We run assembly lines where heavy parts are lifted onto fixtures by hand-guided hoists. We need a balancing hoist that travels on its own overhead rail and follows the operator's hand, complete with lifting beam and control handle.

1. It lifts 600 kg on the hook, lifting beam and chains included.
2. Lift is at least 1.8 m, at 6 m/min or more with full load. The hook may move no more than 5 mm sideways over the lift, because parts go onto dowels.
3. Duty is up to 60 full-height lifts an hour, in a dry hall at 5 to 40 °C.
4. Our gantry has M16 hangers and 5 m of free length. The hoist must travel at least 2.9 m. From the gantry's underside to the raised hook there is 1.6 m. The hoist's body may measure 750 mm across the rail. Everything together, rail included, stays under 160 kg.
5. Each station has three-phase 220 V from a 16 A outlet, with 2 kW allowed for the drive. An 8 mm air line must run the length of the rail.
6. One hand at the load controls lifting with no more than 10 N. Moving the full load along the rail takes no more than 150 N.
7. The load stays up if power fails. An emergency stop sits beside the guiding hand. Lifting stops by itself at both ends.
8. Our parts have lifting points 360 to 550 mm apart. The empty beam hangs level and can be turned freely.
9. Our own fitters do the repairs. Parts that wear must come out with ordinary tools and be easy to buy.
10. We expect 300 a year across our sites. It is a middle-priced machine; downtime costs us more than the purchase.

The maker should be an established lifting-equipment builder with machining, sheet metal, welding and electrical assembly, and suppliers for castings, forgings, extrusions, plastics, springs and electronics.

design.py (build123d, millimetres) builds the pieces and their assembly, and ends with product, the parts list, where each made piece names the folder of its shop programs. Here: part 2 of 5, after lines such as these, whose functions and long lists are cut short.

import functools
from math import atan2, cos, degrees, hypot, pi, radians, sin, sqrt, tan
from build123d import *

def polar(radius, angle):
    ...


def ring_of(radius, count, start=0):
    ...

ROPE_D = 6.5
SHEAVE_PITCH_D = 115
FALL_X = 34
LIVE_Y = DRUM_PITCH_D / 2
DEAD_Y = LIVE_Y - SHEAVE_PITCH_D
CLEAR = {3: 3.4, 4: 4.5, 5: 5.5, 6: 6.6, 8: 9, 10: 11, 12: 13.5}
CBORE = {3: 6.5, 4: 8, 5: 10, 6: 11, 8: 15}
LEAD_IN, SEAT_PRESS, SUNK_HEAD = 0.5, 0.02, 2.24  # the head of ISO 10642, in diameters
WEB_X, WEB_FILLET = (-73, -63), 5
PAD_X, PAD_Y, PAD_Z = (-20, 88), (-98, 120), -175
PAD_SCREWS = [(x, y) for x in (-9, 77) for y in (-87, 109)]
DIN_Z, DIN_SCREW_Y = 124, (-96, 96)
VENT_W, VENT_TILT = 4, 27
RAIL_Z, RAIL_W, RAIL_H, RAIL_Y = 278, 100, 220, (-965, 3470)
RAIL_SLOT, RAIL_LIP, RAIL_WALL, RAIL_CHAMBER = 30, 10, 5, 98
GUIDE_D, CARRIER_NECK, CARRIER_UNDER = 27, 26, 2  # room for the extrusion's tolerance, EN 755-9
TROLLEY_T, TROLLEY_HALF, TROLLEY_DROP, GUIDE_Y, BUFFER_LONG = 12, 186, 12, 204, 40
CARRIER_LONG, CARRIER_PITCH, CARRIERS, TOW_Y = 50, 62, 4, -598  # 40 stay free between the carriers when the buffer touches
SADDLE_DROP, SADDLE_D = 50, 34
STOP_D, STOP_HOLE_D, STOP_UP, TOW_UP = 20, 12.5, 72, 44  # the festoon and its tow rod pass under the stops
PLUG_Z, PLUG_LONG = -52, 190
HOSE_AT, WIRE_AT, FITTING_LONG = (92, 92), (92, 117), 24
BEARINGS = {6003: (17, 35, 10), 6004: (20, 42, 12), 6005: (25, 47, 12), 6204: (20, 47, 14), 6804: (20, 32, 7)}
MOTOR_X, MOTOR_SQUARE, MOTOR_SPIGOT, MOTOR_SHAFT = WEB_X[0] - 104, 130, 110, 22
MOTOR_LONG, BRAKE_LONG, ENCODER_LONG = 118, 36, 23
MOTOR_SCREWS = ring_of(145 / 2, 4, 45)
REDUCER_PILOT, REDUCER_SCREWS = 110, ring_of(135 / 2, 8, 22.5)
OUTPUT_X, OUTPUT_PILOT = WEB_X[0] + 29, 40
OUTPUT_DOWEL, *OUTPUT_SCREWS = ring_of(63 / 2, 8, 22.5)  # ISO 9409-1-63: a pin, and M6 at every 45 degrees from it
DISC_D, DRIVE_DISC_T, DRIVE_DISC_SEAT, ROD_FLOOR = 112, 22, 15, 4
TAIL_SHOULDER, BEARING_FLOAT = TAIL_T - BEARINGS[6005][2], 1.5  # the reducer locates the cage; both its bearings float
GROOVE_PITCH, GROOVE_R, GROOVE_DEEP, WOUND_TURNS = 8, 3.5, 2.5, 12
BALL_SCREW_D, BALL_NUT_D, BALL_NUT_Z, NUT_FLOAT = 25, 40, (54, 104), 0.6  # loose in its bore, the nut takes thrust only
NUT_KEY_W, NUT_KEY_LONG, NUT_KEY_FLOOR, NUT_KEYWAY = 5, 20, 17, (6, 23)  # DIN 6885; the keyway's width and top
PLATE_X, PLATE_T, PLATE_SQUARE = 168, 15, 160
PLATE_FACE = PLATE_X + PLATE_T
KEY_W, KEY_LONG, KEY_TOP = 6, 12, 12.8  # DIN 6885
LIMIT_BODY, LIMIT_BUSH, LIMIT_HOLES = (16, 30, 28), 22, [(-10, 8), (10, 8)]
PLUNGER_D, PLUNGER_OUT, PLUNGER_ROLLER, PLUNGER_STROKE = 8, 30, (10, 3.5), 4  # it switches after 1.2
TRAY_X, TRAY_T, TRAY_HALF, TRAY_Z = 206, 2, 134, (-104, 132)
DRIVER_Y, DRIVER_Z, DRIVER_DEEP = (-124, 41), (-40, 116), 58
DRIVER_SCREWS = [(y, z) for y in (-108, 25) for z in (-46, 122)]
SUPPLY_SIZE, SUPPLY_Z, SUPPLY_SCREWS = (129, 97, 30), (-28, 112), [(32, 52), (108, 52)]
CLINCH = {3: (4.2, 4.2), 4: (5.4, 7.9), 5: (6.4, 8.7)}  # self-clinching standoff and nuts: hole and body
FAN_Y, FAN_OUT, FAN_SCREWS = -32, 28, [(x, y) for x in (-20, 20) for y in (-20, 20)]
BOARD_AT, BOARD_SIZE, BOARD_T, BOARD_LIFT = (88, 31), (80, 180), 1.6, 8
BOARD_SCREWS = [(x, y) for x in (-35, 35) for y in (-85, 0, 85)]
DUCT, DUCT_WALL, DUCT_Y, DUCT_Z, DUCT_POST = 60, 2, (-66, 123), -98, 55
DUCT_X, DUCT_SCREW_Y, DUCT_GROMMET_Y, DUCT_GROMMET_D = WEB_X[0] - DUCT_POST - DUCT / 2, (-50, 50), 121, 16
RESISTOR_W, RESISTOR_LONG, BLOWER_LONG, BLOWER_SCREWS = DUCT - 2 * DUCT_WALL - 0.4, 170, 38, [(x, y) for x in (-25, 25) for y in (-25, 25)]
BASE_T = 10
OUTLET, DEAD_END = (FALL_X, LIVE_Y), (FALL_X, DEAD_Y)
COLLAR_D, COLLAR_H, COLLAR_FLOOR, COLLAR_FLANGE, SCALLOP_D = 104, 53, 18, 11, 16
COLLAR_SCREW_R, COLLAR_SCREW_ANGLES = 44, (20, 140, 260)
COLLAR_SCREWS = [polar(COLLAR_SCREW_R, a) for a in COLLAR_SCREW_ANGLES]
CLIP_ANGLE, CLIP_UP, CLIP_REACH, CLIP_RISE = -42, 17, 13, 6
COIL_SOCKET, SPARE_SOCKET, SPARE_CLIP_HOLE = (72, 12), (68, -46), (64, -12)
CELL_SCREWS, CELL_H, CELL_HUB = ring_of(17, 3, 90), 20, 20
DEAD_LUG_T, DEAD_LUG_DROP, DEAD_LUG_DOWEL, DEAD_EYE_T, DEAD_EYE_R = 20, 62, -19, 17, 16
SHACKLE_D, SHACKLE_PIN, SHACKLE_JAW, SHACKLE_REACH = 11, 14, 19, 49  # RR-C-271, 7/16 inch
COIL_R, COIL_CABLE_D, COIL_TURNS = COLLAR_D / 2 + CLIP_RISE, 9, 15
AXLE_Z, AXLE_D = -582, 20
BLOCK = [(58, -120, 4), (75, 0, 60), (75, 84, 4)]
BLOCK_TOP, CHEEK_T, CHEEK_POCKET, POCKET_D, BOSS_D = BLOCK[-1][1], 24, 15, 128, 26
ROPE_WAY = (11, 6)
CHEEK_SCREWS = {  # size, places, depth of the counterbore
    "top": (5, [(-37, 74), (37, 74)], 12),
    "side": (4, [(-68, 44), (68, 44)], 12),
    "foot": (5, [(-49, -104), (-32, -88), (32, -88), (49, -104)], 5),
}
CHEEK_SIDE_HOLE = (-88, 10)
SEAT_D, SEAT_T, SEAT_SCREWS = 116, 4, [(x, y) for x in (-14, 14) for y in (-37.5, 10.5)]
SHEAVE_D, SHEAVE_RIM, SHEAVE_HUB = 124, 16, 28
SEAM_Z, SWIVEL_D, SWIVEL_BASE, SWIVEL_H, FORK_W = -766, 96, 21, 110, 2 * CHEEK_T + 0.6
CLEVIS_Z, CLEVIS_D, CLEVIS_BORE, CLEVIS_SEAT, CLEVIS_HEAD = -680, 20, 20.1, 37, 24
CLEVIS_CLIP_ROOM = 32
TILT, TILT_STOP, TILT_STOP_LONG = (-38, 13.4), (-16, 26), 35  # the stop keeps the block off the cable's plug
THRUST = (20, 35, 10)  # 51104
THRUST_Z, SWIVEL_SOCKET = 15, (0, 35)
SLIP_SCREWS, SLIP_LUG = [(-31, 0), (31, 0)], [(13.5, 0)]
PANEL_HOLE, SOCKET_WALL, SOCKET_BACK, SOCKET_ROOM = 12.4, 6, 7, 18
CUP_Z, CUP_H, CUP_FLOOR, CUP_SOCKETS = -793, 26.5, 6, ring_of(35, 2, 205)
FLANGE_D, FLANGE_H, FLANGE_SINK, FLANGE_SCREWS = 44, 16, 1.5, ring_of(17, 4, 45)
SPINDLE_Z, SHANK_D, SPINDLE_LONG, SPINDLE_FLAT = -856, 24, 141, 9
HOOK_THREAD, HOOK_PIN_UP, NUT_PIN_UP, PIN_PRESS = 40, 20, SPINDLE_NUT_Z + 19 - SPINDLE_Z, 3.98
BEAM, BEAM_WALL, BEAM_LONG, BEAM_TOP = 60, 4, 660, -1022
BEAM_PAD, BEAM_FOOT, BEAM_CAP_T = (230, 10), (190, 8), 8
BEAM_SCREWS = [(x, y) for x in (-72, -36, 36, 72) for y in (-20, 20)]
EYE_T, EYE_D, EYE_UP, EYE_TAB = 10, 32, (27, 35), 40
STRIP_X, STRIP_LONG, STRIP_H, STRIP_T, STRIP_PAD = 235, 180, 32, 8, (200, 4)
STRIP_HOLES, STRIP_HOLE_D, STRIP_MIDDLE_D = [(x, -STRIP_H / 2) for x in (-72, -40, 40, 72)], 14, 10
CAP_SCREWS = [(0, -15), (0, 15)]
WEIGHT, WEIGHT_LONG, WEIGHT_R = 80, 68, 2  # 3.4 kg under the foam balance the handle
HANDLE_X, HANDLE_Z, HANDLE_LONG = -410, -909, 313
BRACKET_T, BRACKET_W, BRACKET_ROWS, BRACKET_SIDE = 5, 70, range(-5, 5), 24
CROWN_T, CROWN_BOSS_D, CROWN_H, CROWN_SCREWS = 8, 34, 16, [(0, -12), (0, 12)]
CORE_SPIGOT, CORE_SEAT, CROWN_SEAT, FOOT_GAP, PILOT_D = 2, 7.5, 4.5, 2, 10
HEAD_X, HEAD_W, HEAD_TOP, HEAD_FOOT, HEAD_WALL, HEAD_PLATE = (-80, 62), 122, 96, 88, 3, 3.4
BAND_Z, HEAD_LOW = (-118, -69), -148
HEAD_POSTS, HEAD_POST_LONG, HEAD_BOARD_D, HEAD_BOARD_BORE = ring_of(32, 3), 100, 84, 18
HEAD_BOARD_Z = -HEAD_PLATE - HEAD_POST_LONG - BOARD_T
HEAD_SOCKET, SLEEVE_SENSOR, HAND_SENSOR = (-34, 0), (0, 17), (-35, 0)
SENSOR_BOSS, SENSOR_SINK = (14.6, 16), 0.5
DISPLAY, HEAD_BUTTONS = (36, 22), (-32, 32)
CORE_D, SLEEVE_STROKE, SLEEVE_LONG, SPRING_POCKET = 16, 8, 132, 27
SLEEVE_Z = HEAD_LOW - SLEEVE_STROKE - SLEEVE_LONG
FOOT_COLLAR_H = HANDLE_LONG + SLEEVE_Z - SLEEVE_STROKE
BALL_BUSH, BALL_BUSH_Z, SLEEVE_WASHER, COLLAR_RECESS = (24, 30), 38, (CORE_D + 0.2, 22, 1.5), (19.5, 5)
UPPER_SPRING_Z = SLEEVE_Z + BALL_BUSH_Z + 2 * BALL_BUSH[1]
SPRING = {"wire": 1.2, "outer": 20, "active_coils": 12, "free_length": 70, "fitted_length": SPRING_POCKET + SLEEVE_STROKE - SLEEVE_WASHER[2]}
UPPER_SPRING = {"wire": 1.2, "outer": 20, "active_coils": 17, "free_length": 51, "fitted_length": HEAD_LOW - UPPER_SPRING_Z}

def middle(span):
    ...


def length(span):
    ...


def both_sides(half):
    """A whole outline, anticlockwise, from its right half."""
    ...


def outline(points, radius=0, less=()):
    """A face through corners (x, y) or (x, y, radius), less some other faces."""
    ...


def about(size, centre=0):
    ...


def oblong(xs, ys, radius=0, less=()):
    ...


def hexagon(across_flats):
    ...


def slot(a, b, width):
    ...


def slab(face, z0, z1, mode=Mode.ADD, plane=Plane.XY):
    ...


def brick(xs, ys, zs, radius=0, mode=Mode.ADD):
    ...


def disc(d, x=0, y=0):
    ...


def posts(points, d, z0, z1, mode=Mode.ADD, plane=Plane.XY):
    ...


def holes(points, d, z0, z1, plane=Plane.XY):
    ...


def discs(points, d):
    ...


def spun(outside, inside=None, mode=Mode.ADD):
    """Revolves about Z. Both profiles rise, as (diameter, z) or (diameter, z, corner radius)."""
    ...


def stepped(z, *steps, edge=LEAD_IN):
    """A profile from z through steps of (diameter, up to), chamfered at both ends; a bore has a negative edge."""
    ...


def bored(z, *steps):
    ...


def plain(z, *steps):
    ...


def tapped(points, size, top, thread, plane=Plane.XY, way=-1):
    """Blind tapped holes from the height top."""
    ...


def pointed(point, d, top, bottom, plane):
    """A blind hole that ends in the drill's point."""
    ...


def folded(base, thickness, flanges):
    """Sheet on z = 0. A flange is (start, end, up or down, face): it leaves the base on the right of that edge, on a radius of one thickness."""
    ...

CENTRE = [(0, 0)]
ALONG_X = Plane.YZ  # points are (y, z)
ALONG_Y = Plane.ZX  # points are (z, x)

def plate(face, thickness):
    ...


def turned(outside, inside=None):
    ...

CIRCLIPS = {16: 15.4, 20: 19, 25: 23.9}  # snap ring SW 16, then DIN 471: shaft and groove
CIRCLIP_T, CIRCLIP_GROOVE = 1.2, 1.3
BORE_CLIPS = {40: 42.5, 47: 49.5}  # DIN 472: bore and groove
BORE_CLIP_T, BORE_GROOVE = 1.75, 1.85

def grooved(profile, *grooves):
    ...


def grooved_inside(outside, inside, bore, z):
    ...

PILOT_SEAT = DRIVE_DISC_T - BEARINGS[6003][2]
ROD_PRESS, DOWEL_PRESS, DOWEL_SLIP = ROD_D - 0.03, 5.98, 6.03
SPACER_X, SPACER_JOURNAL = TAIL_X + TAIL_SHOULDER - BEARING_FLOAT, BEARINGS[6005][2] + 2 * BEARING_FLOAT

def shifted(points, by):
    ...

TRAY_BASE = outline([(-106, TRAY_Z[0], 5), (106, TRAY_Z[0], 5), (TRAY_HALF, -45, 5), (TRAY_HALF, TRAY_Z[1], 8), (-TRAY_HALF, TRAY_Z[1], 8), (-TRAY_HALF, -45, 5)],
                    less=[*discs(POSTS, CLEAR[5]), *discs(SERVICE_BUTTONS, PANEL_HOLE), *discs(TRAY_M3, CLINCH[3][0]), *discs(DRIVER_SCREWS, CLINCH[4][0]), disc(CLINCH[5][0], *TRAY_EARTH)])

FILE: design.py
TRAY_FLANGES = [
    ((TRAY_HALF, SUPPLY_Z[0]), (TRAY_HALF, SUPPLY_Z[1]), -1, outline([(0, 0), (length(SUPPLY_Z), 0), (length(SUPPLY_Z), 92, 5), (0, 92, 5)], less=discs(SUPPLY_SCREWS, CLEAR[3]))),
    ((FAN_Y - 32, TRAY_Z[0]), (FAN_Y + 32, TRAY_Z[0]), 1,
     outline([(0, 0), (64, 0), (64, 56, 4), (0, 56, 4)], less=[disc(44, 32, FAN_OUT), *discs(shifted(FAN_SCREWS, (32, FAN_OUT)), CLEAR[3])])),
]


def bent(base, thickness, flanges):
    with BuildPart() as sheet:
        folded(base, thickness, flanges)
    return sheet.part


def make_tray():
    return bent(TRAY_BASE, TRAY_T, TRAY_FLANGES)


def make_control_board():
    return plate(oblong(about(BOARD_SIZE[0]), about(BOARD_SIZE[1]), less=discs(BOARD_SCREWS, 3.2)), BOARD_T)


DUCT_HOLES, DUCT_GROMMET = [(0, y) for y in DUCT_SCREW_Y], [(DUCT_GROMMET_Y, 0)]


def make_resistor_duct():
    with BuildPart() as duct:
        slab(oblong(about(DUCT), about(DUCT), less=[oblong(about(DUCT - 2 * DUCT_WALL), about(DUCT - 2 * DUCT_WALL))]), DUCT_Y[0], DUCT_Y[1] + DUCT)
        split(bisect_by=Plane((0, 0, DUCT_Y[1]), z_dir=(0, *polar(1, 90 + VENT_TILT))), keep=Keep.BOTTOM)
        holes(DUCT_HOLES, CLEAR[6], -DUCT, DUCT, ALONG_X)
        holes(DUCT_GROMMET, DUCT_GROMMET_D, 0, DUCT, ALONG_Y)
    return duct.part


# ---------------------------------------------------------------- underside
SLACK_AT, SLACK_SCREWS, SLACK_T = (FALL_X - 22, 22), [(12, -14), (12, 14)], 2
SLACK_HOLES = [(-10, 14), (10, 14)]
SLACK_PIVOT, SLACK_RISE, SLACK_ROLLER_D = (12, 44), 22, 18
BASE_FACE = oblong(PAD_X, PAD_Y, 10, [*discs(PAD_SCREWS, CLEAR[8]), *discs([OUTLET, DEAD_END], CELL_HUB + 1)])
BASE_M4 = [*shifted(CELL_SCREWS, DEAD_END), *shifted(SLACK_SCREWS, SLACK_AT)]
BASE_M5 = [*shifted(COLLAR_SCREWS, OUTLET), SPARE_CLIP_HOLE]
BASE_DOWEL = [(FALL_X, DEAD_Y + DEAD_LUG_DOWEL)]


def make_bottom_plate():
    with BuildPart() as base:
        slab(BASE_FACE, 0, BASE_T)
        holes(BASE_DOWEL, 6.2, 0, BASE_T)
        holes([COIL_SOCKET, SPARE_SOCKET], 12, 0, BASE_T)
        holes(BASE_M5, 5, 0, BASE_T)
        holes(BASE_M4, 4, 0, BASE_T)
    return base.part


COLLAR_OUT = [(COLLAR_D - 6, 0), (COLLAR_D, 3), (COLLAR_D, COLLAR_H - LEAD_IN), (COLLAR_D - 1, COLLAR_H)]
COLLAR_IN = bored(0, (22, COLLAR_FLOOR), (64, COLLAR_H))
SCALLOPS = [slot(polar(COLLAR_SCREW_R, a), polar(COLLAR_D / 2 + 10, a), SCALLOP_D) for a in COLLAR_SCREW_ANGLES]


def make_outlet_collar():
    with BuildPart() as collar:
        spun(COLLAR_OUT, COLLAR_IN)
        extrude(SCALLOPS, amount=COLLAR_H - COLLAR_FLANGE, mode=Mode.SUBTRACT)
        holes(COLLAR_SCREWS, CLEAR[5], 0, COLLAR_H)
        tapped([(0, CLIP_UP)], 4, COLLAR_D / 2, 10, ALONG_X.rotated((0, 0, CLIP_ANGLE)))
    return collar.part


OUTLET_LONG = COLLAR_H - 0.3  # shut in under the bottom plate
OUTLET_BUSH = stepped(0, (22.08, COLLAR_FLOOR), (30, OUTLET_LONG))
OUTLET_BORE = [(13, 0), (9, 2), (9, 20), (16, 22.1), (16, OUTLET_LONG)]


def make_outlet_bush():
    return turned(OUTLET_BUSH, OUTLET_BORE)


DEAD_LUG_FACE = outline(both_sides([(13, -DEAD_LUG_DROP - DEAD_EYE_R, 13), (28, -8, 6), (28, 0, 1)]))
DEAD_EYE_FLATS = list(zip((0, DEAD_LUG_T), about(DEAD_EYE_T, DEAD_LUG_T / 2)))  # for the shackle's jaw


def make_dead_end_lug():
    with BuildPart() as lug:
        slab(DEAD_LUG_FACE, 0, DEAD_LUG_T)
        for flat in DEAD_EYE_FLATS:
            brick(about(60), about(2 * DEAD_EYE_R, -DEAD_LUG_DROP), sorted(flat), mode=Mode.SUBTRACT)
        holes([(0, -DEAD_LUG_DROP)], SHACKLE_PIN + 1, 0, DEAD_LUG_T)
        tapped([(DEAD_LUG_T / 2, 0)], 12, 0, 18, ALONG_Y)
        holes([(DEAD_LUG_T / 2, DEAD_LUG_DOWEL)], DOWEL_PRESS, -9.5, 0, ALONG_Y)
        pointed((DEAD_LUG_T / 2, DEAD_LUG_DOWEL), 5.8, 0, -10, ALONG_Y)
    return lug.part


SLACK_BASE = outline([(2, -22), (24, -22, 3), (24, 22, 3), (2, 22)], less=discs(SLACK_SCREWS, CLEAR[4]))
SLACK_FLANGES = [((2, 22), (2, -22), 1, outline([(0, 0), (44, 0), (44, 34, 3), (0, 34, 3)], less=[disc(CLEAR[4], 22 - y, z + 4) for y, z in SLACK_HOLES]))]


def make_slack_bracket():
    return bent(SLACK_BASE, SLACK_T, SLACK_FLANGES)


# ---------------------------------------------------------------- sheave block and swivel
CHEEK_FACE = outline(both_sides(BLOCK))
ROPE_WAYS = [oblong(about(ROPE_WAY[0], side * SHEAVE_PITCH_D / 2), (-6, BLOCK_TOP + 12), 5) for side in (-1, 1)]
CHEEK_SIDE_X = BLOCK[0][0] + (BLOCK[1][0] - BLOCK[0][0]) * (CHEEK_SIDE_HOLE[0] - BLOCK[0][1]) / -BLOCK[0][1]


def seat_holes(hand):
    return [(x, hand * (y + SHEAVE_PITCH_D / 2)) for x, y in SEAT_SCREWS if x > 0]


def cheek(hand):
    slab(CHEEK_FACE, 0, CHEEK_T)
    holes(CENTRE, POCKET_D, 0, CHEEK_POCKET)
    posts(CENTRE, BOSS_D, BEARINGS[6004][2], CHEEK_POCKET)
    extrude(ROPE_WAYS, amount=ROPE_WAY[1], mode=Mode.SUBTRACT)
    holes(CENTRE, AXLE_D, 0, CHEEK_T)
    holes([(0, CLEVIS_Z - AXLE_Z)], CLEVIS_BORE, 0, CHEEK_T)
    tapped(seat_holes(hand), 4, BLOCK_TOP, 9, ALONG_Y)
    for side in (-1, 1):
        tapped([CHEEK_SIDE_HOLE], 8, side * (CHEEK_SIDE_X + 1), 12, ALONG_X, -side)


def make_front_cheek():
    with BuildPart() as front:
        cheek(1)
        for size, places, deep in CHEEK_SCREWS.values():
            holes(places, CLEAR[size], 0, CHEEK_T)
            holes(places, CBORE[size], CHEEK_T - deep, CHEEK_T)
    return front.part


def make_rear_cheek():
    with BuildPart() as rear:
        cheek(-1)
        for size, places, _ in CHEEK_SCREWS.values():
            tapped(places, size, 0, 14, way=1)
    return rear.part


SHEAVE_FLARE = 25
SHEAVE_APEX = (SHEAVE_PITCH_D - ROPE_D) / 2 + GROOVE_R - GROOVE_R / sin(radians(SHEAVE_FLARE))
SHEAVE_GROOVE = [(SHEAVE_D + 6, side * (SHEAVE_D / 2 + 3 - SHEAVE_APEX) * tan(radians(SHEAVE_FLARE))) if side else (2 * SHEAVE_APEX, 0, GROOVE_R) for side in (-1, 0, 1)]
SHEAVE_OUT = [(56, -SHEAVE_HUB / 2), (68, -SHEAVE_RIM / 2), *stepped(-SHEAVE_RIM / 2, (SHEAVE_D, SHEAVE_RIM / 2)), (68, SHEAVE_RIM / 2), (56, SHEAVE_HUB / 2)]
SHEAVE_BORE = bored(-SHEAVE_HUB / 2, (37, -BEARINGS[6004][2]), (BEARINGS[6004][1] - SEAT_PRESS, SHEAVE_HUB / 2))


def make_sheave():
    with BuildPart() as sheave:
        spun(SHEAVE_OUT, SHEAVE_BORE)
        spun(SHEAVE_GROOVE[::2], SHEAVE_GROOVE[1:2], Mode.SUBTRACT)
    return sheave.part


SHEAVE_GRIP = 2 * CHEEK_T + 0.1
SHEAVE_AXLE = stepped(-4, (34, 0), (AXLE_D - 0.01, SHEAVE_GRIP + 5), edge=1)


def make_sheave_axle():
    return grooved(SHEAVE_AXLE, (AXLE_D, SHEAVE_GRIP))


SEAT_CLIP = [(COIL_R - CLIP_REACH, 0)]
SEAT_FACE = disc(SEAT_D).cut(disc(12), *discs(SEAT_SCREWS, CLEAR[4])).faces()[0]


def make_coil_seat():
    with BuildPart() as seat:
        slab(SEAT_FACE, 0, SEAT_T)
        holes(SEAT_CLIP, 4, 0, SEAT_T)
    return seat.part


SWIVEL_OUT = [(SWIVEL_D - 1, 0), (SWIVEL_D, LEAD_IN), (SWIVEL_D, SWIVEL_BASE), (85, SWIVEL_H - 4), (78, SWIVEL_H)]
SWIVEL_BORE = [*bored(0, (BEARINGS[6804][1] - SEAT_PRESS, BEARINGS[6804][2]), (26, SWIVEL_BASE))[:-2], (26, SWIVEL_BASE + 2)]
CLEVIS_HOLE = [(0, CLEVIS_Z - SEAM_Z)]


def make_swivel_body():
    with BuildPart() as body:
        spun(SWIVEL_OUT)
        slab(oblong((SWIVEL_BASE, SWIVEL_H + 5), about(FORK_W), 2), -SWIVEL_D, SWIVEL_D, Mode.SUBTRACT, ALONG_Y)
        spun(SWIVEL_BORE, mode=Mode.SUBTRACT)
        holes(CENTRE, THRUST[1] + 0.3, THRUST_Z, SWIVEL_BASE)
        holes([SWIVEL_SOCKET], PANEL_HOLE, 0, SWIVEL_BASE)
        holes([SWIVEL_SOCKET], SOCKET_ROOM, 0, SWIVEL_BASE - SOCKET_WALL)
        tapped(SLIP_SCREWS, 3, 0, 7, way=1)
        holes([TILT_STOP], 6, 0, SWIVEL_BASE)
        holes(CLEVIS_HOLE, CLEVIS_D, -SWIVEL_D, SWIVEL_D, ALONG_X)
        holes(CLEVIS_HOLE, CLEVIS_HEAD + 1, CLEVIS_SEAT, SWIVEL_D, ALONG_X)
        holes(CLEVIS_HOLE, CLEVIS_CLIP_ROOM, -SWIVEL_D, -CLEVIS_SEAT, ALONG_X)
    return body.part


CLEVIS_GRIP, CLEVIS_PULLER = 2 * CLEVIS_SEAT + 0.2, (8, 10)  # the thread in its head draws the pin
CLEVIS_PIN = stepped(-5, (CLEVIS_HEAD, 0), (CLEVIS_D - 0.05, CLEVIS_GRIP + 4), edge=1)


def make_clevis_pin():
    with BuildPart() as pin:
        add(grooved(CLEVIS_PIN, (CLEVIS_D, CLEVIS_GRIP)))
        tapped(CENTRE, CLEVIS_PULLER[0], CLEVIS_PIN[0][1], CLEVIS_PULLER[1], way=1)
    return pin.part


CUP_OUT, CUP_IN = stepped(0, (SWIVEL_D, CUP_H)), bored(0, (20, CUP_FLOOR), (SWIVEL_D - 8, CUP_H))


def make_swivel_cup():
    with BuildPart() as cup:
        spun(CUP_OUT, CUP_IN)
        holes(CUP_SOCKETS, PANEL_HOLE, 0, CUP_FLOOR)
        holes(SLIP_LUG, CLEAR[3], 0, CUP_FLOOR)
        holes(FLANGE_SCREWS, 3, 0, CUP_FLOOR)
    return cup.part


FLANGE_OUT, FLANGE_IN = stepped(0, (FLANGE_D, FLANGE_H)), bored(0, (20, FLANGE_H))


def make_swivel_flange():
    with BuildPart() as flange:
        spun(FLANGE_OUT, FLANGE_IN)
        holes(FLANGE_SCREWS, CLEAR[3], 0, FLANGE_H)
        holes(FLANGE_SCREWS, CBORE[3], 0, FLANGE_SINK)
        holes([(0, FLANGE_H / 2)], 6, 0, FLANGE_D, ALONG_X)
    return flange.part


SPINDLE_SHOULDER = CUP_Z - FLANGE_H - SPINDLE_Z
SPINDLE = stepped(0, (SHANK_D, SPINDLE_SHOULDER), (19.98, SPINDLE_LONG), edge=1.5)


def make_spindle():
    with BuildPart() as spindle:
        spun(SPINDLE)
        tapped(CENTRE, 16, 0, HOOK_THREAD, way=1)
        brick((SPINDLE_FLAT, 12), (-12, 12), about(8, SPINDLE_SHOULDER + FLANGE_H / 2), mode=Mode.SUBTRACT)
        holes([(0, HOOK_PIN_UP)], PIN_PRESS, -SHANK_D, SHANK_D, ALONG_X)
        holes([(NUT_PIN_UP, 0)], PIN_PRESS, -SHANK_D, SHANK_D, ALONG_Y)
    return spindle.part


# ---------------------------------------------------------------- spreader
def make_beam():
    with BuildPart() as beam:
        brick(about(BEAM), about(BEAM), about(BEAM_LONG), 2 * BEAM_WALL)
        brick(about(BEAM - 2 * BEAM_WALL), about(BEAM - 2 * BEAM_WALL), about(BEAM_LONG), BEAM_WALL, Mode.SUBTRACT)
    return beam.part


BEAM_PAD_FACE = oblong(about(BEAM_PAD[0]), about(BEAM), 3)
BEAM_FOOT_FACE = oblong(about(BEAM_FOOT[0]), about(BEAM), 3, [*discs(BEAM_SCREWS, CLEAR[8]), oblong(about(EYE_TAB + 0.4), about(EYE_T + 0.2))])
BEAM_CAP_FACE = oblong(about(BEAM), about(BEAM), 2 * BEAM_WALL)
EYE_FACE = outline(both_sides([(EYE_TAB / 2, 2 - BEAM_FOOT[1]), (EYE_TAB / 2, 0), (85, 0), (85, 4, 2), (0, 86, 30)]), less=[slot(*[(0, y) for y in EYE_UP], EYE_D)])
STRIP_FACE = outline(both_sides([(STRIP_LONG / 2, -STRIP_H, 6), (STRIP_LONG / 2, 0)]), less=[*discs(STRIP_HOLES, STRIP_HOLE_D), disc(STRIP_MIDDLE_D, 0, -STRIP_H / 2)])
STRIP_PAD_FACE = oblong(about(STRIP_PAD[0]), about(BEAM), 3)


def make_beam_pad():
    with BuildPart() as pad:
        slab(BEAM_PAD_FACE, 0, BEAM_PAD[1])
        holes(BEAM_SCREWS, 8, 0, BEAM_PAD[1])
    return pad.part


def make_beam_cap():
    with BuildPart() as cap:
        slab(BEAM_CAP_FACE, 0, BEAM_CAP_T)
        holes(CAP_SCREWS, 8, 0, BEAM_CAP_T)
    return cap.part


def make_counterweight():
    return plate(oblong(about(WEIGHT), about(WEIGHT), WEIGHT_R), WEIGHT_LONG)


def make_eye_foot():
    return plate(BEAM_FOOT_FACE, BEAM_FOOT[1])


def make_lifting_eye():
    return plate(EYE_FACE, EYE_T)


def make_strip_pad():
    return plate(STRIP_PAD_FACE, STRIP_PAD[1])


def make_chain_strip():
    return plate(STRIP_FACE, STRIP_T)


# ---------------------------------------------------------------- remote handle
BRACKET_X = -BEAM_LONG / 2 - BEAM_CAP_T
ARM_REACH = BRACKET_X - 2 * BRACKET_T - HANDLE_X
BRACKET_Z = (BRACKET_T - HANDLE_LONG - FOOT_GAP, CROWN_H - BRACKET_T)
BRACKET_BASE = oblong(about(BRACKET_W), BRACKET_Z, less=[
    disc(CLEAR[8], x, BEAM_TOP - BEAM / 2 - HANDLE_Z + CAP_SCREWS[1][1] * (2 * k + 1)) for k in BRACKET_ROWS for x in ((-BRACKET_SIDE, 0, BRACKET_SIDE) if k % 2 else (0,))])


def bracket_arm(screws, d):
    return outline([(0, 0), (BRACKET_W, 0), (BRACKET_W, ARM_REACH + 23, 5), (0, ARM_REACH + 23, 5)], less=[disc(d, BRACKET_W / 2 + y, ARM_REACH - x) for x, y in screws])


BRACKET_FLANGES = [
    ((BRACKET_W / 2, BRACKET_Z[1]), (-BRACKET_W / 2, BRACKET_Z[1]), 1, bracket_arm(CROWN_SCREWS, CLEAR[5])),
    ((-BRACKET_W / 2, BRACKET_Z[0]), (BRACKET_W / 2, BRACKET_Z[0]), 1, bracket_arm(CENTRE, PILOT_D + 0.4)),
]


def make_handle_bracket():
    return bent(BRACKET_BASE, BRACKET_T, BRACKET_FLANGES)


def band_section(z, by=0):
    (front, back), half = (HEAD_X[0] + by, HEAD_X[1] - by), HEAD_W / 2 - by
    return Pos(0, 0, z) * outline([(front, -half, 18 - by), (back, -half, 52 - by), (back, half, 52 - by), (front, half, 18 - by)])


def crown_section(z, size, by=0):
    half = size / 2 - by
    return Pos(0, 0, z) * outline([(-half, -half, 28 - by), (half, -half, 41 - by), (half, half, 41 - by), (-half, half, 28 - by)])


HEAD_CUPS = {"top": (0, HEAD_TOP, BAND_Z[1]), "bottom": (HEAD_LOW, HEAD_FOOT, BAND_Z[0])}  # closed end, its size, rim
STOP_FACE = Plane(((HEAD_X[0] - HEAD_TOP / 2) / 2, 0, BAND_Z[1] / 2), (0, -1, 0), (BAND_Z[1], 0, -HEAD_X[0] - HEAD_TOP / 2))
BAND_FACE = Plane((HEAD_X[0], 0, middle(BAND_Z)), (0, -1, 0), (-1, 0, 0))
BAND_OPENINGS = [oblong(about(DISPLAY[0] + 0.6), about(DISPLAY[1] + 0.6), 2), *discs([(y, 0) for y in HEAD_BUTTONS], PANEL_HOLE)]
DRAFT, BAND_DRAFT, HEAD_LIP, STOP_BUTTON_HOLE = 0.6, 0.25, 2.5, 16.5


def head_cup(which):
    end, size, rim = HEAD_CUPS[which]
    return Solid.make_loft([crown_section(end, size).outer_wire(), band_section(rim).outer_wire()], ruled=True)


def head_shell(which):
    """A tapered cup with a lip that enters the band."""
    end, size, rim = HEAD_CUPS[which]
    way, thick = 1 if rim > end else -1, HEAD_WALL / -STOP_FACE.z_dir.X
    add(head_cup(which))
    slab(band_section(0, HEAD_WALL / 2 + 0.2), *sorted((rim, rim + way * HEAD_LIP)))
    with BuildPart(mode=Mode.PRIVATE) as room:
        loft([crown_section(end, size, thick), band_section(rim, thick), band_section(rim + way * HEAD_LIP, thick)], ruled=True)
        split(bisect_by=Plane((0, 0, end + way * HEAD_PLATE), z_dir=(0, 0, way)))
    add(room.part, mode=Mode.SUBTRACT)


def make_handle_top():
    with BuildPart() as top:
        head_shell("top")
        holes(HEAD_POSTS, CLEAR[3], -HEAD_PLATE, 0)
        holes(CENTRE, CORE_D + 0.4, -HEAD_PLATE, 0)
        holes([HEAD_SOCKET], PANEL_HOLE, -HEAD_PLATE, 0)
        holes(CENTRE, STOP_BUTTON_HOLE, -HEAD_WALL - 1, 1, STOP_FACE)
    return top.part


CROWN_FACE = crown_section(0, HEAD_TOP)


def make_head_plate():
    with BuildPart() as crown:
        slab(CROWN_FACE, 0, CROWN_T)
        posts(CENTRE, CROWN_BOSS_D, CROWN_T, CROWN_H)
        spun(plain(0, (CORE_D + 0.1, CORE_SPIGOT), (CLEAR[8], CORE_SEAT), (CBORE[8], CROWN_H)), mode=Mode.SUBTRACT)
        holes(CROWN_SCREWS, 5, 0, CROWN_H)
        holes(HEAD_POSTS, CLEAR[3], 0, CROWN_T)
        holes(HEAD_POSTS, CBORE[3], CROWN_SEAT, CROWN_T)
        holes([HEAD_SOCKET], 12, 0, CROWN_T)
    return crown.part


def make_handle_band():
    with BuildPart() as band:
        for waist, ends, mode in ((0, BAND_DRAFT, Mode.ADD), (HEAD_WALL, HEAD_WALL - BAND_DRAFT, Mode.SUBTRACT)):
            loft([band_section(BAND_Z[0], ends), band_section(middle(BAND_Z), waist), band_section(BAND_Z[1], ends)], ruled=True, mode=mode)
        for z in BAND_Z:
            slab(band_section(0, HEAD_WALL / 2), *about(2 * HEAD_LIP + 0.6, z), Mode.SUBTRACT)
        extrude([BAND_FACE * opening for opening in BAND_OPENINGS], amount=-HEAD_WALL, mode=Mode.SUBTRACT)
    return band.part


def screw_wells():
    return [Solid.extrude_taper(Plane((*p, HEAD_BOARD_Z - HEAD_WALL), z_dir=(0, 0, -1)) * disc(CBORE[3]), (0, 0, HEAD_LOW - HEAD_BOARD_Z), -DRAFT) for p in HEAD_POSTS]


def make_handle_bottom():
    with BuildPart() as bottom:
        head_shell("bottom")
        extrude([Plane((*p, HEAD_BOARD_Z), z_dir=(0, 0, -1)) * disc(10) for p in HEAD_POSTS], amount=HEAD_BOARD_Z - HEAD_LOW - 1, taper=-DRAFT)
        extrude([Plane((*p, HEAD_LOW + SENSOR_BOSS[1]), z_dir=(0, 0, -1)) * disc(SENSOR_BOSS[0]) for p in (SLEEVE_SENSOR, HAND_SENSOR)], amount=SENSOR_BOSS[1] - 1, taper=-DRAFT)
        add(screw_wells(), mode=Mode.SUBTRACT)
        holes(HEAD_POSTS, CLEAR[3], HEAD_LOW, HEAD_BOARD_Z)
        holes(CENTRE, CORE_D + 0.4, HEAD_LOW, HEAD_LOW + HEAD_PLATE)
        holes([SLEEVE_SENSOR, HAND_SENSOR], 8, HEAD_LOW, HEAD_LOW + SENSOR_BOSS[1])
    return bottom.part


def make_handle_board():
    return plate(disc(HEAD_BOARD_D).cut(disc(HEAD_BOARD_BORE), *discs(HEAD_POSTS, 3.2)).faces()[0], BOARD_T)


CORE = stepped(-HANDLE_LONG, (CORE_D, CORE_SPIGOT))
CORE_GROOVES = (SLEEVE_Z + SPRING_POCKET, COLLAR_RECESS[1] - HANDLE_LONG - CIRCLIP_GROOVE)


def make_handle_core():
    with BuildPart() as core:
        add(grooved(CORE, *[(CORE_D, z) for z in CORE_GROOVES]))
        tapped(CENTRE, 8, CORE_SPIGOT, 16)
        tapped(CENTRE, 8, -HANDLE_LONG, 16, way=1)
    return core.part


MAGNET, MAGNET_TOP = (28, 40, 3), SLEEVE_LONG - 4
SLEEVE_OUT = [(80, 0), (82, 1), (82, 7), (47, 20, 12), (47, SLEEVE_LONG - 24, 20), (58, SLEEVE_LONG - 10), (58, SLEEVE_LONG - 1), (56, SLEEVE_LONG)]
SLEEVE_IN = [*plain(0, (SLEEVE_WASHER[1] + 1, SPRING_POCKET), (20, BALL_BUSH_Z), (BALL_BUSH[0] - 0.08, UPPER_SPRING_Z - SLEEVE_Z)),
             *plain(UPPER_SPRING_Z - SLEEVE_Z + 2, (BALL_BUSH[0] + 1, MAGNET_TOP - MAGNET[2]), (MAGNET[1] - 0.09, SLEEVE_LONG))]
SLEEVE_GROOVE = (MAGNET[1], MAGNET_TOP)


def make_handle_sleeve():
    return grooved_inside(SLEEVE_OUT, SLEEVE_IN, *SLEEVE_GROOVE)


FOOT_COLLAR, FOOT_COLLAR_IN = stepped(0, (27, FOOT_COLLAR_H)), stepped(0, COLLAR_RECESS, (CORE_D + 0.1, FOOT_COLLAR_H), edge=-0.3)


def make_handle_collar():
    return turned(FOOT_COLLAR, FOOT_COLLAR_IN)


def coil_spring(sizes):
    return turned(plain(0, (sizes["outer"], sizes["fitted_length"])), plain(0, (sizes["outer"] - 2 * sizes["wire"], sizes["fitted_length"])))


def make_sleeve_spring():
    return coil_spring(SPRING)


def make_upper_spring():
    return coil_spring(UPPER_SPRING)


# ---------------------------------------------------------------- standard parts
SCREW_HEADS = {3: (5.5, 2.5), 4: (7, 3), 5: (8.5, 4), 6: (10, 5), 8: (13, 6), 10: (16, 8), 12: (18, 10)}
NUT_FLATS = {6: 10, 8: 13, 10: 16, 12: 18, 16: 24, 20: 30}
LOCK_NUTS = {6: (5.2, 7), 10: (8.4, 11.4), 12: (10.8, 14.4), 16: (14.8, 19.6)}


def shank(d, long):
    tip = min(0.12 * d, 0.6)
    return [(d - 2 * tip, -long), (d, tip - long), (d, 0)]


@functools.cache
def make_cap_screw(d, long):
    (head, key), high = SCREW_HEADS[d], d
    with BuildPart() as screw:
        spun([*shank(d, long), (head, 0), (head, 0.9 * high), (0.9 * head, high)])
        slab(hexagon(key), 0.45 * high, high, Mode.SUBTRACT)
    return screw.part


@functools.cache
def make_button_screw(d, long):
    head = (1.9 if d < 6 else 1.75) * d
    with BuildPart() as screw:
        spun([*shank(d, long), (head, 0), (head, 0.08 * d), (0.8 * head, 0.4 * d, 0.7 * d), (0.8 * d, 0.55 * d)])
        slab(hexagon(0.6 * d), 0.2 * d, d, Mode.SUBTRACT)
    return screw.part


def make_sunk_screw(d, long):
    with BuildPart() as screw:
        spun([*shank(d, long)[:-1], (d, (1 - SUNK_HEAD) * d / 2), (SUNK_HEAD * d, 0)])
        slab(hexagon(2 * d / 3), -0.4 * d, 0, Mode.SUBTRACT)
    return screw.part


@functools.cache
def make_set_screw(d, long):
    with BuildPart() as screw:
        spun(shank(d, long))
        slab(hexagon(d / 2), -0.4 * d, 0, Mode.SUBTRACT)
    return screw.part


@functools.cache
def make_nut(d, locking=True, flats=None, thick=None):
    flats, (hex_high, high) = flats or NUT_FLATS[d], LOCK_NUTS[d] if locking else [thick or d / 2] * 2
    with BuildPart() as nut:
        spun(stepped(0, (1.16 * flats, hex_high), edge=min(0.085 * flats, hex_high / 3)))
        slab(hexagon(flats), 0, hex_high, Mode.INTERSECT)
        if locking:
            spun([(0.94 * flats, hex_high), (0.8 * flats, high)])
        holes(CENTRE, d, 0, high)
    return nut.part


def make_castle_nut():
    with BuildPart() as nut:
        add(make_nut(20, False, thick=16))
        spun(plain(16, (28, 22)), plain(16, (20, 22)))
        for angle in (30, 90, 150):
            slab(Rot(0, 0, angle) * oblong(about(40), about(4.5)), 16, 22, Mode.SUBTRACT)
    return nut.part


PILOT_LONG, PILOT_THREAD = 10, (8, 13)  # ISO 7379


def make_shoulder_screw():
    with BuildPart() as screw:
        spun([*shank(*PILOT_THREAD), *plain(0, (PILOT_D - 0.03, PILOT_LONG), (16, PILOT_LONG + 6)), (14, PILOT_LONG + 7)])
        slab(hexagon(5), PILOT_LONG + 3, PILOT_LONG + 7, Mode.SUBTRACT)
    return screw.part


def make_clinch_nut(d):
    return turned(plain(-0.9, (CLINCH[d][0], 0), (CLINCH[d][1], 2)), plain(-0.9, (d, 2)))


@functools.cache
def make_ring(bore, outside, wide):
    return turned(plain(0, (outside, wide)), plain(0, (bore, wide)))


def make_inner_ring(number):
    bore, outside, wide = BEARINGS[number]
    return make_ring(bore, bore + 0.32 * (outside - bore), wide)


def make_outer_ring(number):
    bore, outside, wide = BEARINGS[number]
    return make_ring(bore + 0.32 * (outside - bore) + 0.6, outside, wide)


@functools.cache
def make_circlip(shaft):
    with BuildPart() as clip:
        posts([(-0.5, 0)], CIRCLIPS[shaft] + 4.6, 0, CIRCLIP_T)
        posts([(shaft / 2 + 1, y) for y in (-3.4, 3.4)], 4.6, 0, CIRCLIP_T)
        holes([(shaft / 2 + 1.3, y) for y in (-3.4, 3.4)], 2, 0, CIRCLIP_T)
        holes(CENTRE, CIRCLIPS[shaft], 0, CIRCLIP_T)
        brick((0, shaft), about(2.6), (0, CIRCLIP_T), mode=Mode.SUBTRACT)
    return clip.part


def make_snap_ring():
    with BuildPart() as ring:
        add(make_ring(CIRCLIPS[CORE_D], CIRCLIPS[CORE_D] + 3.5, CIRCLIP_T))
        brick((0, CORE_D), about(2.5), (0, CIRCLIP_T), mode=Mode.SUBTRACT)
    return ring.part


@functools.cache
def make_bore_clip(bore):
    with BuildPart() as clip:
        slab(disc(BORE_CLIPS[bore]).cut(disc(BORE_CLIPS[bore] - 6.6, 0.8)).faces()[0], 0, BORE_CLIP_T)
        posts([(bore / 2 - 3.5, y) for y in (-7, 7)], 5.6, 0, BORE_CLIP_T)
        holes([(bore / 2 - 3.8, y) for y in (-7, 7)], 2.5, 0, BORE_CLIP_T)
        brick((0, bore), about(9), (0, BORE_CLIP_T), mode=Mode.SUBTRACT)
    return clip.part


def make_dowel(d, long):
    return turned(stepped(0, (d, long), edge=0.1 * d))


def key_face(wide, long, centre=0):
    return slot(*[(0, y) for y in about(long - wide, centre)], wide)


def make_key(wide, long):
    return plate(key_face(wide, long), wide)


@functools.cache
def make_standoff(d, flats, long, stud):
    with BuildPart() as post:
        slab(hexagon(flats), 0, long)
        spun(shank(d, stud))
        holes(CENTRE, d, long - 2 * d, long)
    return post.part

def make_head_post():
    with BuildPart() as post:
        slab(hexagon(5.5), 0, HEAD_POST_LONG)
        for z in (0, HEAD_POST_LONG - 10):
            holes(CENTRE, 3, z, z + 10)
    return post.part


# ---------------------------------------------------------------- bought units
def make_buffer():
    return turned([*shank(8, 12), (30, 0), (30, BUFFER_LONG, 4)])


@functools.cache
def make_guide_stud():
    with BuildPart() as stud:
        spun([*shank(8, 12), (12, 0), (12, 2), (10, 2), (10, 12.2), (16, 12.2), (16, 16)])
        slab(hexagon(5), 12, 16, Mode.SUBTRACT)
    return stud.part


def cable_saddle():
    """Hangs through the rail's slot; z = 0 is the rail's underside."""
    brick(about(24), about(CARRIER_LONG), (RAIL_LIP + 3, 58), 3)
    brick(about(CARRIER_NECK), about(CARRIER_LONG - 4), (-12, RAIL_LIP + 3), 2)
    brick(about(44), about(CARRIER_LONG - 4), (-18, -CARRIER_UNDER), 3)
    for x in (-17, 13):
        slab(oblong(about(46), (-SADDLE_DROP - 22, -14), 10), x, x + 4, plane=ALONG_X)
    posts([(0, -SADDLE_DROP)], SADDLE_D, -14, 14, plane=ALONG_X)


def carrier():
    cable_saddle()
    posts([(0, RAIL_LIP + 20)], 8, -30, 30, plane=ALONG_X)
    for x in (-38, 22):
        posts([(0, RAIL_LIP + 20)], 40, x, x + 16, plane=ALONG_X)


@functools.cache
def make_carrier():
    with BuildPart() as part:
        carrier()
    return part.part


FEED_Y = SADDLE_D / 2 + 3.3
JUNCTION_TOP, CLAMP_SCREWS = -SADDLE_DROP - 16, [(-32, 0), (32, 0)]


def make_end_clamp():
    with BuildPart() as part:
        cable_saddle()
        for z in (-12, RAIL_LIP):
            brick(about(80), about(30), (z, z + 10), 3)
        holes(CLAMP_SCREWS, 8, -12, 0)
        brick(about(60), (-FEED_Y - 30, -4), (JUNCTION_TOP - 60, JUNCTION_TOP), 5)
    return part.part


def make_tow_carrier():
    with BuildPart() as part:
        carrier()
        holes([(TOW_UP, 0)], 8, 5, CARRIER_LONG / 2, ALONG_Y)
        brick(about(24), (FEED_Y - 35, FEED_Y - 32), (PLUG_Z + PLUG_LONG - 70 - RAIL_Z, -SADDLE_DROP))
    return part.part


def make_mains_socket():
    return turned([(64, 96), (64, PLUG_LONG - 35, 8), (40, PLUG_LONG - 18), (40, PLUG_LONG, 3)], [(48, 96), (48, 128), (0, 128), (0, PLUG_LONG)])


def make_mains_plug():
    with BuildPart() as plug:
        spun([(22, -12, 2), (22, 0), (52, 0, 3), (52, 26), (62, 30, 4), (62, 96), (48, 96), (48, 127)])
        holes(ring_of(28, 8), 10, 0, 22)
    return plug.part


@functools.cache
def make_cap_fitting(d, flats, bore):
    """Screwed into a rail cap from inside: the hose's coupling, or the guide wire's terminal."""
    with BuildPart() as fitting:
        spun([*shank(d, 14), (d, FITTING_LONG)])
        slab(hexagon(flats), 0, 8)
        holes(CENTRE, bore, -14, FITTING_LONG)
    return fitting.part


def make_gland():
    with BuildPart() as gland:
        spun([(20, -8), (20, 0), (19, 4), (19, 7), (23, 7), (23, 18), (15, 24)])
        for z in (0, 7):
            slab(hexagon(24), z, z + 4 + z / 2)
        holes(CENTRE, 11, -8, 24)
    return gland.part


def motor_square(z0, z1):
    brick(about(MOTOR_SQUARE), about(MOTOR_SQUARE), (z0, z1), 14)


REDUCER_BACK, OUTPUT_OUT = MOTOR_X - WEB_X[0], OUTPUT_X - WEB_X[0]


def make_reducer_case():
    with BuildPart() as case:
        spun([(100, REDUCER_BACK), (100, -68), (120, -64), (120, -11), (146, -11), (146, 0), (REDUCER_PILOT - 0.03, 0), (REDUCER_PILOT - 0.03, 10), (100, 14), (100, 22)])
        motor_square(REDUCER_BACK, REDUCER_BACK + 20)
        spun(plain(REDUCER_BACK, (MOTOR_SPIGOT, REDUCER_BACK + 6), (36, REDUCER_BACK + 7.8), (44.2, -42), (80.2, 22)), mode=Mode.SUBTRACT)
        holes(REDUCER_SCREWS, 6, -11, 0)
        holes(MOTOR_SCREWS, 8, REDUCER_BACK, REDUCER_BACK + 20)
    return case.part


def make_reducer_output():
    with BuildPart() as output:
        spun(stepped(-41.9, (80, OUTPUT_OUT)))
        holes(CENTRE, OUTPUT_PILOT, OUTPUT_OUT - 6, OUTPUT_OUT)
        holes(OUTPUT_SCREWS, 6, OUTPUT_OUT - 13, OUTPUT_OUT)
        holes([OUTPUT_DOWEL], 6, OUTPUT_OUT - 8, OUTPUT_OUT)
    return output.part


def make_reducer_input():
    with BuildPart() as hub:
        spun(stepped(REDUCER_BACK + 8, (44, -42.2)))
        holes(CENTRE, MOTOR_SHAFT, REDUCER_BACK, REDUCER_BACK + 57)
        brick((0, 14.2), about(8), (REDUCER_BACK, REDUCER_BACK + 57), mode=Mode.SUBTRACT)
    return hub.part


POWER_PORT, BRAKE_PORT, ENCODER_PORT = (-40, 82, -86), (76, 24, -136), (-60, 14, -165)


def make_motor_case():
    with BuildPart() as case:
        motor_square(-12, 0)
        corners = discs(ring_of(84, 4, 45), 44)
        slab(oblong(about(MOTOR_SQUARE), about(MOTOR_SQUARE), less=corners), -MOTOR_LONG, -12)
        posts(CENTRE, MOTOR_SPIGOT - 0.03, 0, 5)
        brick(about(32), (MOTOR_SQUARE / 2, POWER_PORT[1] + 15), about(32, POWER_PORT[2]), 0)
        posts([POWER_PORT[1:]], 26, POWER_PORT[0], 0, plane=ALONG_X)
        spun(plain(-MOTOR_LONG, (25.1, -104), (71, -16), (25.1, 5)), mode=Mode.SUBTRACT)
        holes(MOTOR_SCREWS, CLEAR[8], -12, 0)
    return case.part


def make_motor_rotor():
    with BuildPart() as rotor:
        spun(stepped(-MOTOR_LONG - BRAKE_LONG - 12, (10, -MOTOR_LONG - BRAKE_LONG + 1), (25, -103), (70, -17), (25, 5), (MOTOR_SHAFT, 55)))
        brick((0, 14), about(8), (12, 52))
    return rotor.part


def make_motor_brake():
    with BuildPart() as brake:
        spun(stepped(-MOTOR_LONG - BRAKE_LONG, (122, -MOTOR_LONG), edge=1))
        posts([BRAKE_PORT[1:]], 16, 40, BRAKE_PORT[0], plane=ALONG_X)
        holes(CENTRE, 25.4, -MOTOR_LONG - BRAKE_LONG, -MOTOR_LONG)
    return brake.part


def make_motor_encoder():
    face = -MOTOR_LONG - BRAKE_LONG
    with BuildPart() as encoder:
        spun([(84, face - ENCODER_LONG, 3), (88, face)])
        posts([ENCODER_PORT[1:]], 16, ENCODER_PORT[0], -30, plane=ALONG_X)
        holes(CENTRE, 10.4, face - 13, face)
    return encoder.part


KEY_X, KEY_FLOOR = PLATE_X + 7, 6.5


def make_ball_screw():
    with BuildPart() as screw:
        spun(stepped(OUTPUT_X + PILOT_SEAT - BEARING_FLOAT, (17, OUTPUT_X + DRIVE_DISC_T + BEARING_FLOAT), (BALL_SCREW_D, SPACER_X), (20, PLATE_FACE - 0.5), (16, PLATE_FACE + 21)))
        slab(key_face(KEY_W, KEY_LONG, KEY_X), KEY_FLOOR, 11, Mode.SUBTRACT, ALONG_X)
    return screw.part


def make_ball_nut():
    start, end = BALL_NUT_Z
    with BuildPart() as nut:
        spun(stepped(start, (BALL_NUT_D, end), edge=0.3), plain(start, (BALL_SCREW_D + 0.1, end)))
        slab(key_face(NUT_KEY_W, NUT_KEY_LONG, middle(BALL_NUT_Z)), NUT_KEY_FLOOR, BALL_NUT_D, Mode.SUBTRACT, ALONG_X)
    return nut.part


@functools.cache
def make_limit_switch():
    """Its shoulder is on z = 0, and its plunger points down."""
    with BuildPart() as switch:
        brick(about(LIMIT_BODY[0]), about(LIMIT_BODY[1]), (0, LIMIT_BODY[2]), 1)
        spun(shank(12, LIMIT_BUSH))
        holes(CENTRE, PLUNGER_D + 0.1, -LIMIT_BUSH, 0)
        holes(LIMIT_HOLES, CLEAR[4], *about(LIMIT_BODY[0]), ALONG_X)
    return switch.part


@functools.cache
def make_limit_plunger():
    with BuildPart() as plunger:
        posts(CENTRE, PLUNGER_D, -PLUNGER_OUT - 1.5, -PLUNGER_STROKE)
        posts([(0, -PLUNGER_OUT)], PLUNGER_ROLLER[0], *about(PLUNGER_ROLLER[1]), plane=ALONG_X)
    return plunger.part


@functools.cache
def make_barrel_sensor(d, long):
    return turned(stepped(0, (d, long), (d - 3, long + 5)))


def make_driver():
    with BuildPart() as driver:
        brick(DRIVER_Y, DRIVER_Z, (4, DRIVER_DEEP), 4)
        for y, z in DRIVER_SCREWS:
            brick(about(14, y), about(16, z), (0, 6), 2)
        holes(DRIVER_SCREWS, CLEAR[4], 0, 6)
        extrude([Pos(0, 0, 8) * oblong(about(5, DRIVER_Y[0] + 32 + 9 * k), DRIVER_Z) for k in range(12)], amount=12, mode=Mode.SUBTRACT)
        brick((-112, -62), (80, 104), (DRIVER_DEEP - 1, DRIVER_DEEP), 2, Mode.SUBTRACT)
    return driver.part


def make_battery():
    return plate(oblong(about(56), about(20), 3), 16)


SUPPLY_HOLES = [(u - length(SUPPLY_Z) / 2, 0) for u, _ in SUPPLY_SCREWS]


def make_supply():
    with BuildPart() as supply:
        brick(about(SUPPLY_SIZE[0]), about(SUPPLY_SIZE[1]), (0, SUPPLY_SIZE[2]), 1)
        holes(SUPPLY_HOLES, 3, 0, 5)
        extrude([Pos(0, 0, SUPPLY_SIZE[2] - 1) * slot((x, -36), (x, 36), 4) for x in range(-50, 41, 10)], amount=1, mode=Mode.SUBTRACT)
    return supply.part


RESISTOR_END, HEAT_SENSOR_X = DUCT_Y[0] + RESISTOR_LONG, 14


def make_resistor():
    """A slab across the duct, with fins above and below it."""
    channels = [oblong(about(4, 5.5 * k - 19.25), sorted((side * 7, side * DUCT))) for k in range(8) for side in (-1, 1)]
    with BuildPart() as resistor:
        slab(oblong(about(RESISTOR_W), about(RESISTOR_W), less=channels), DUCT_Y[0], RESISTOR_END)
        holes(DUCT_HOLES, CLEAR[6], -DUCT, DUCT, ALONG_X)
        holes(BLOWER_SCREWS, 3, DUCT_Y[0], DUCT_Y[0] + 10)
    return resistor.part


def make_heat_sensor():
    return plate(oblong(about(14), about(10), 2), 6)


FAN_SIZE, BLOWER_SIZE = (50, 10), (DUCT, BLOWER_LONG)


def make_fan_frame(side, thick, screws, screw_hole):
    with BuildPart() as frame:
        slab(oblong(about(side), about(side), 4, [disc(side - 3), *discs(screws, screw_hole)]), 0, thick)
        for size in ((side - 2, 3), (3, side - 2)):
            brick(about(size[0]), about(size[1]), (0, 1.5))
        spun(plain(0, (22, 1.5), (6, thick - 2)))
    return frame.part


def make_fan_wheel(side, thick):
    with BuildPart() as wheel:
        posts(CENTRE, 22, 1.7, thick - 0.4)
        holes(CENTRE, 6.1, 1.7, thick - 1.9)
        for k in range(7):
            add(Rot(0, 0, 360 * k / 7) * Pos(9, 0, thick - 4.3) * Rot(35, 0, 0) * Pos(0, -4.5, -0.4) * Solid.make_box(side / 2 - 11.5, 9, 0.8))
    return wheel.part


@functools.cache
def make_push_button():
    return turned([(10, -18), (10, -12), (12, -12), (12, 0), (15, 0), (14, 2), (10, 2), (10, 4, 1)])


def make_stop_button():
    return turned([(14, -30), (14, -14), (16, -14), (16, 0), (24, 0), (24, 3), (14, 3), (14, 9), (30, 11), (30, 20, 5)])


def make_display():
    with BuildPart() as display:
        brick(about(DISPLAY[0]), about(DISPLAY[1]), (-10, 0), 2)
        brick(about(DISPLAY[0] + 8), about(DISPLAY[1] + 8), (0, 1.5), 3)
        brick(about(DISPLAY[0] - 2), about(DISPLAY[1] - 4), (1, 1.5), 1, Mode.SUBTRACT)
    return display.part


DIN_HIGH = 7.5  # IEC 60715 top-hat rail, 35 x 7.5


def make_din_rail():
    with BuildPart() as rail:
        slab(outline(both_sides([(13.5, 0), (13.5, DIN_HIGH - 1), (17.5, DIN_HIGH - 1), (17.5, DIN_HIGH), (12.5, DIN_HIGH), (12.5, 1)])), -105, 105, plane=ALONG_X)
        holes([(y, 0) for y in DIN_SCREW_Y], CLEAR[5], 0, 1)
    return rail.part


BREAKER_Y, BREAKER_SIZE, FUSE_Y, FUSE_SIZE, CONTACTOR_Y, CONTACTOR_SIZE = -56, (54, 80), -12, (18, 56), 28, (45, 58)


def din_unit(wide, high):
    with BuildPart() as unit:
        brick(about(wide), about(high), (4, 50), 2)
        brick(about(wide), about(45), (50, 62), 2)
        brick(about(wide - 10), about(8), (62, 66), 2)
        slab(outline(both_sides([(16, 4), (16, DIN_HIGH - 1), (17.5, DIN_HIGH - 1), (17.5, DIN_HIGH)])), -wide, wide, Mode.SUBTRACT, ALONG_X)
    return unit.part


def make_breaker():
    return din_unit(*BREAKER_SIZE)


def make_fuse_holder():
    return din_unit(*FUSE_SIZE)


def make_contactor():
    return din_unit(*CONTACTOR_SIZE)


def make_load_cell():
    with BuildPart() as cell:
        spun([(CELL_HUB, -BASE_T - 1), (CELL_HUB, 4), (26, 4), (26, 0), (44, 0), (44, CELL_H - 2), (26, CELL_H - 2), (26, CELL_H - 6), (CELL_HUB, CELL_H - 6), (CELL_HUB, CELL_H + 2)],
             plain(-BASE_T - 1, (12.5, CELL_H + 2)))
        holes(CELL_SCREWS, CLEAR[4], 0, CELL_H)
    return cell.part


SWITCH_HOLES = [(y, z + 8) for y, z in SLACK_HOLES]


def make_slack_switch():
    with BuildPart() as switch:
        slab(oblong((-18, 20), (12, 52), 3), 0, 14)
        posts([SLACK_PIVOT], 6, 14, 18)
        holes(SWITCH_HOLES, 4, 0, 10)
    return switch.part


def make_slack_lever():
    roller = (LIVE_Y - (ROPE_D + SLACK_ROLLER_D) / 2 - SLACK_AT[1], SLACK_PIVOT[1] + SLACK_RISE)
    with BuildPart() as lever:
        slab(slot(SLACK_PIVOT, roller, 11), 14.1, 17)
        posts([roller], SLACK_ROLLER_D, 17, 27)
        holes([SLACK_PIVOT], 6.1, 14, 17)
    return lever.part


@functools.cache
def make_m12_socket():
    with BuildPart() as socket:
        spun(stepped(-11, (12, 12)))
        slab(hexagon(15), 0, 5)
        holes(CENTRE, 9, 7, 12)
    return socket.part


@functools.cache
def make_rear_socket():
    """Goes through its wall from inside, with its cores on it; the wall's outside is z = 0."""
    with BuildPart() as socket:
        spun(stepped(-SOCKET_WALL - SOCKET_BACK, (12, -SOCKET_WALL - 3), (16, -SOCKET_WALL), (12, 12)))
        holes(CENTRE, 9, 7, 12)
    return socket.part


ELBOW_OUT, ELBOW_UP, PLUG_OUT = 26, 22, 52


def m12_mate(profile, elbow=False):
    with BuildPart() as plug:
        spun(profile)
        if elbow:
            posts([(0, ELBOW_UP)], 12, 0, ELBOW_OUT, plane=ALONG_X)
        holes(CENTRE, 12, 0, 12)
    return plug.part


@functools.cache
def make_elbow_plug():
    return m12_mate([(15, 5.5), (15, 14), (14, 14), (14, 30, 4)], True)


@functools.cache
def make_straight_plug():
    return m12_mate([(15, 5.5), (15, 15), (13, 15), (14, 36), (9, 40), (8, PLUG_OUT)])


@functools.cache
def make_socket_cap():
    return m12_mate([(17, 5.5), (17, 22, 2)])
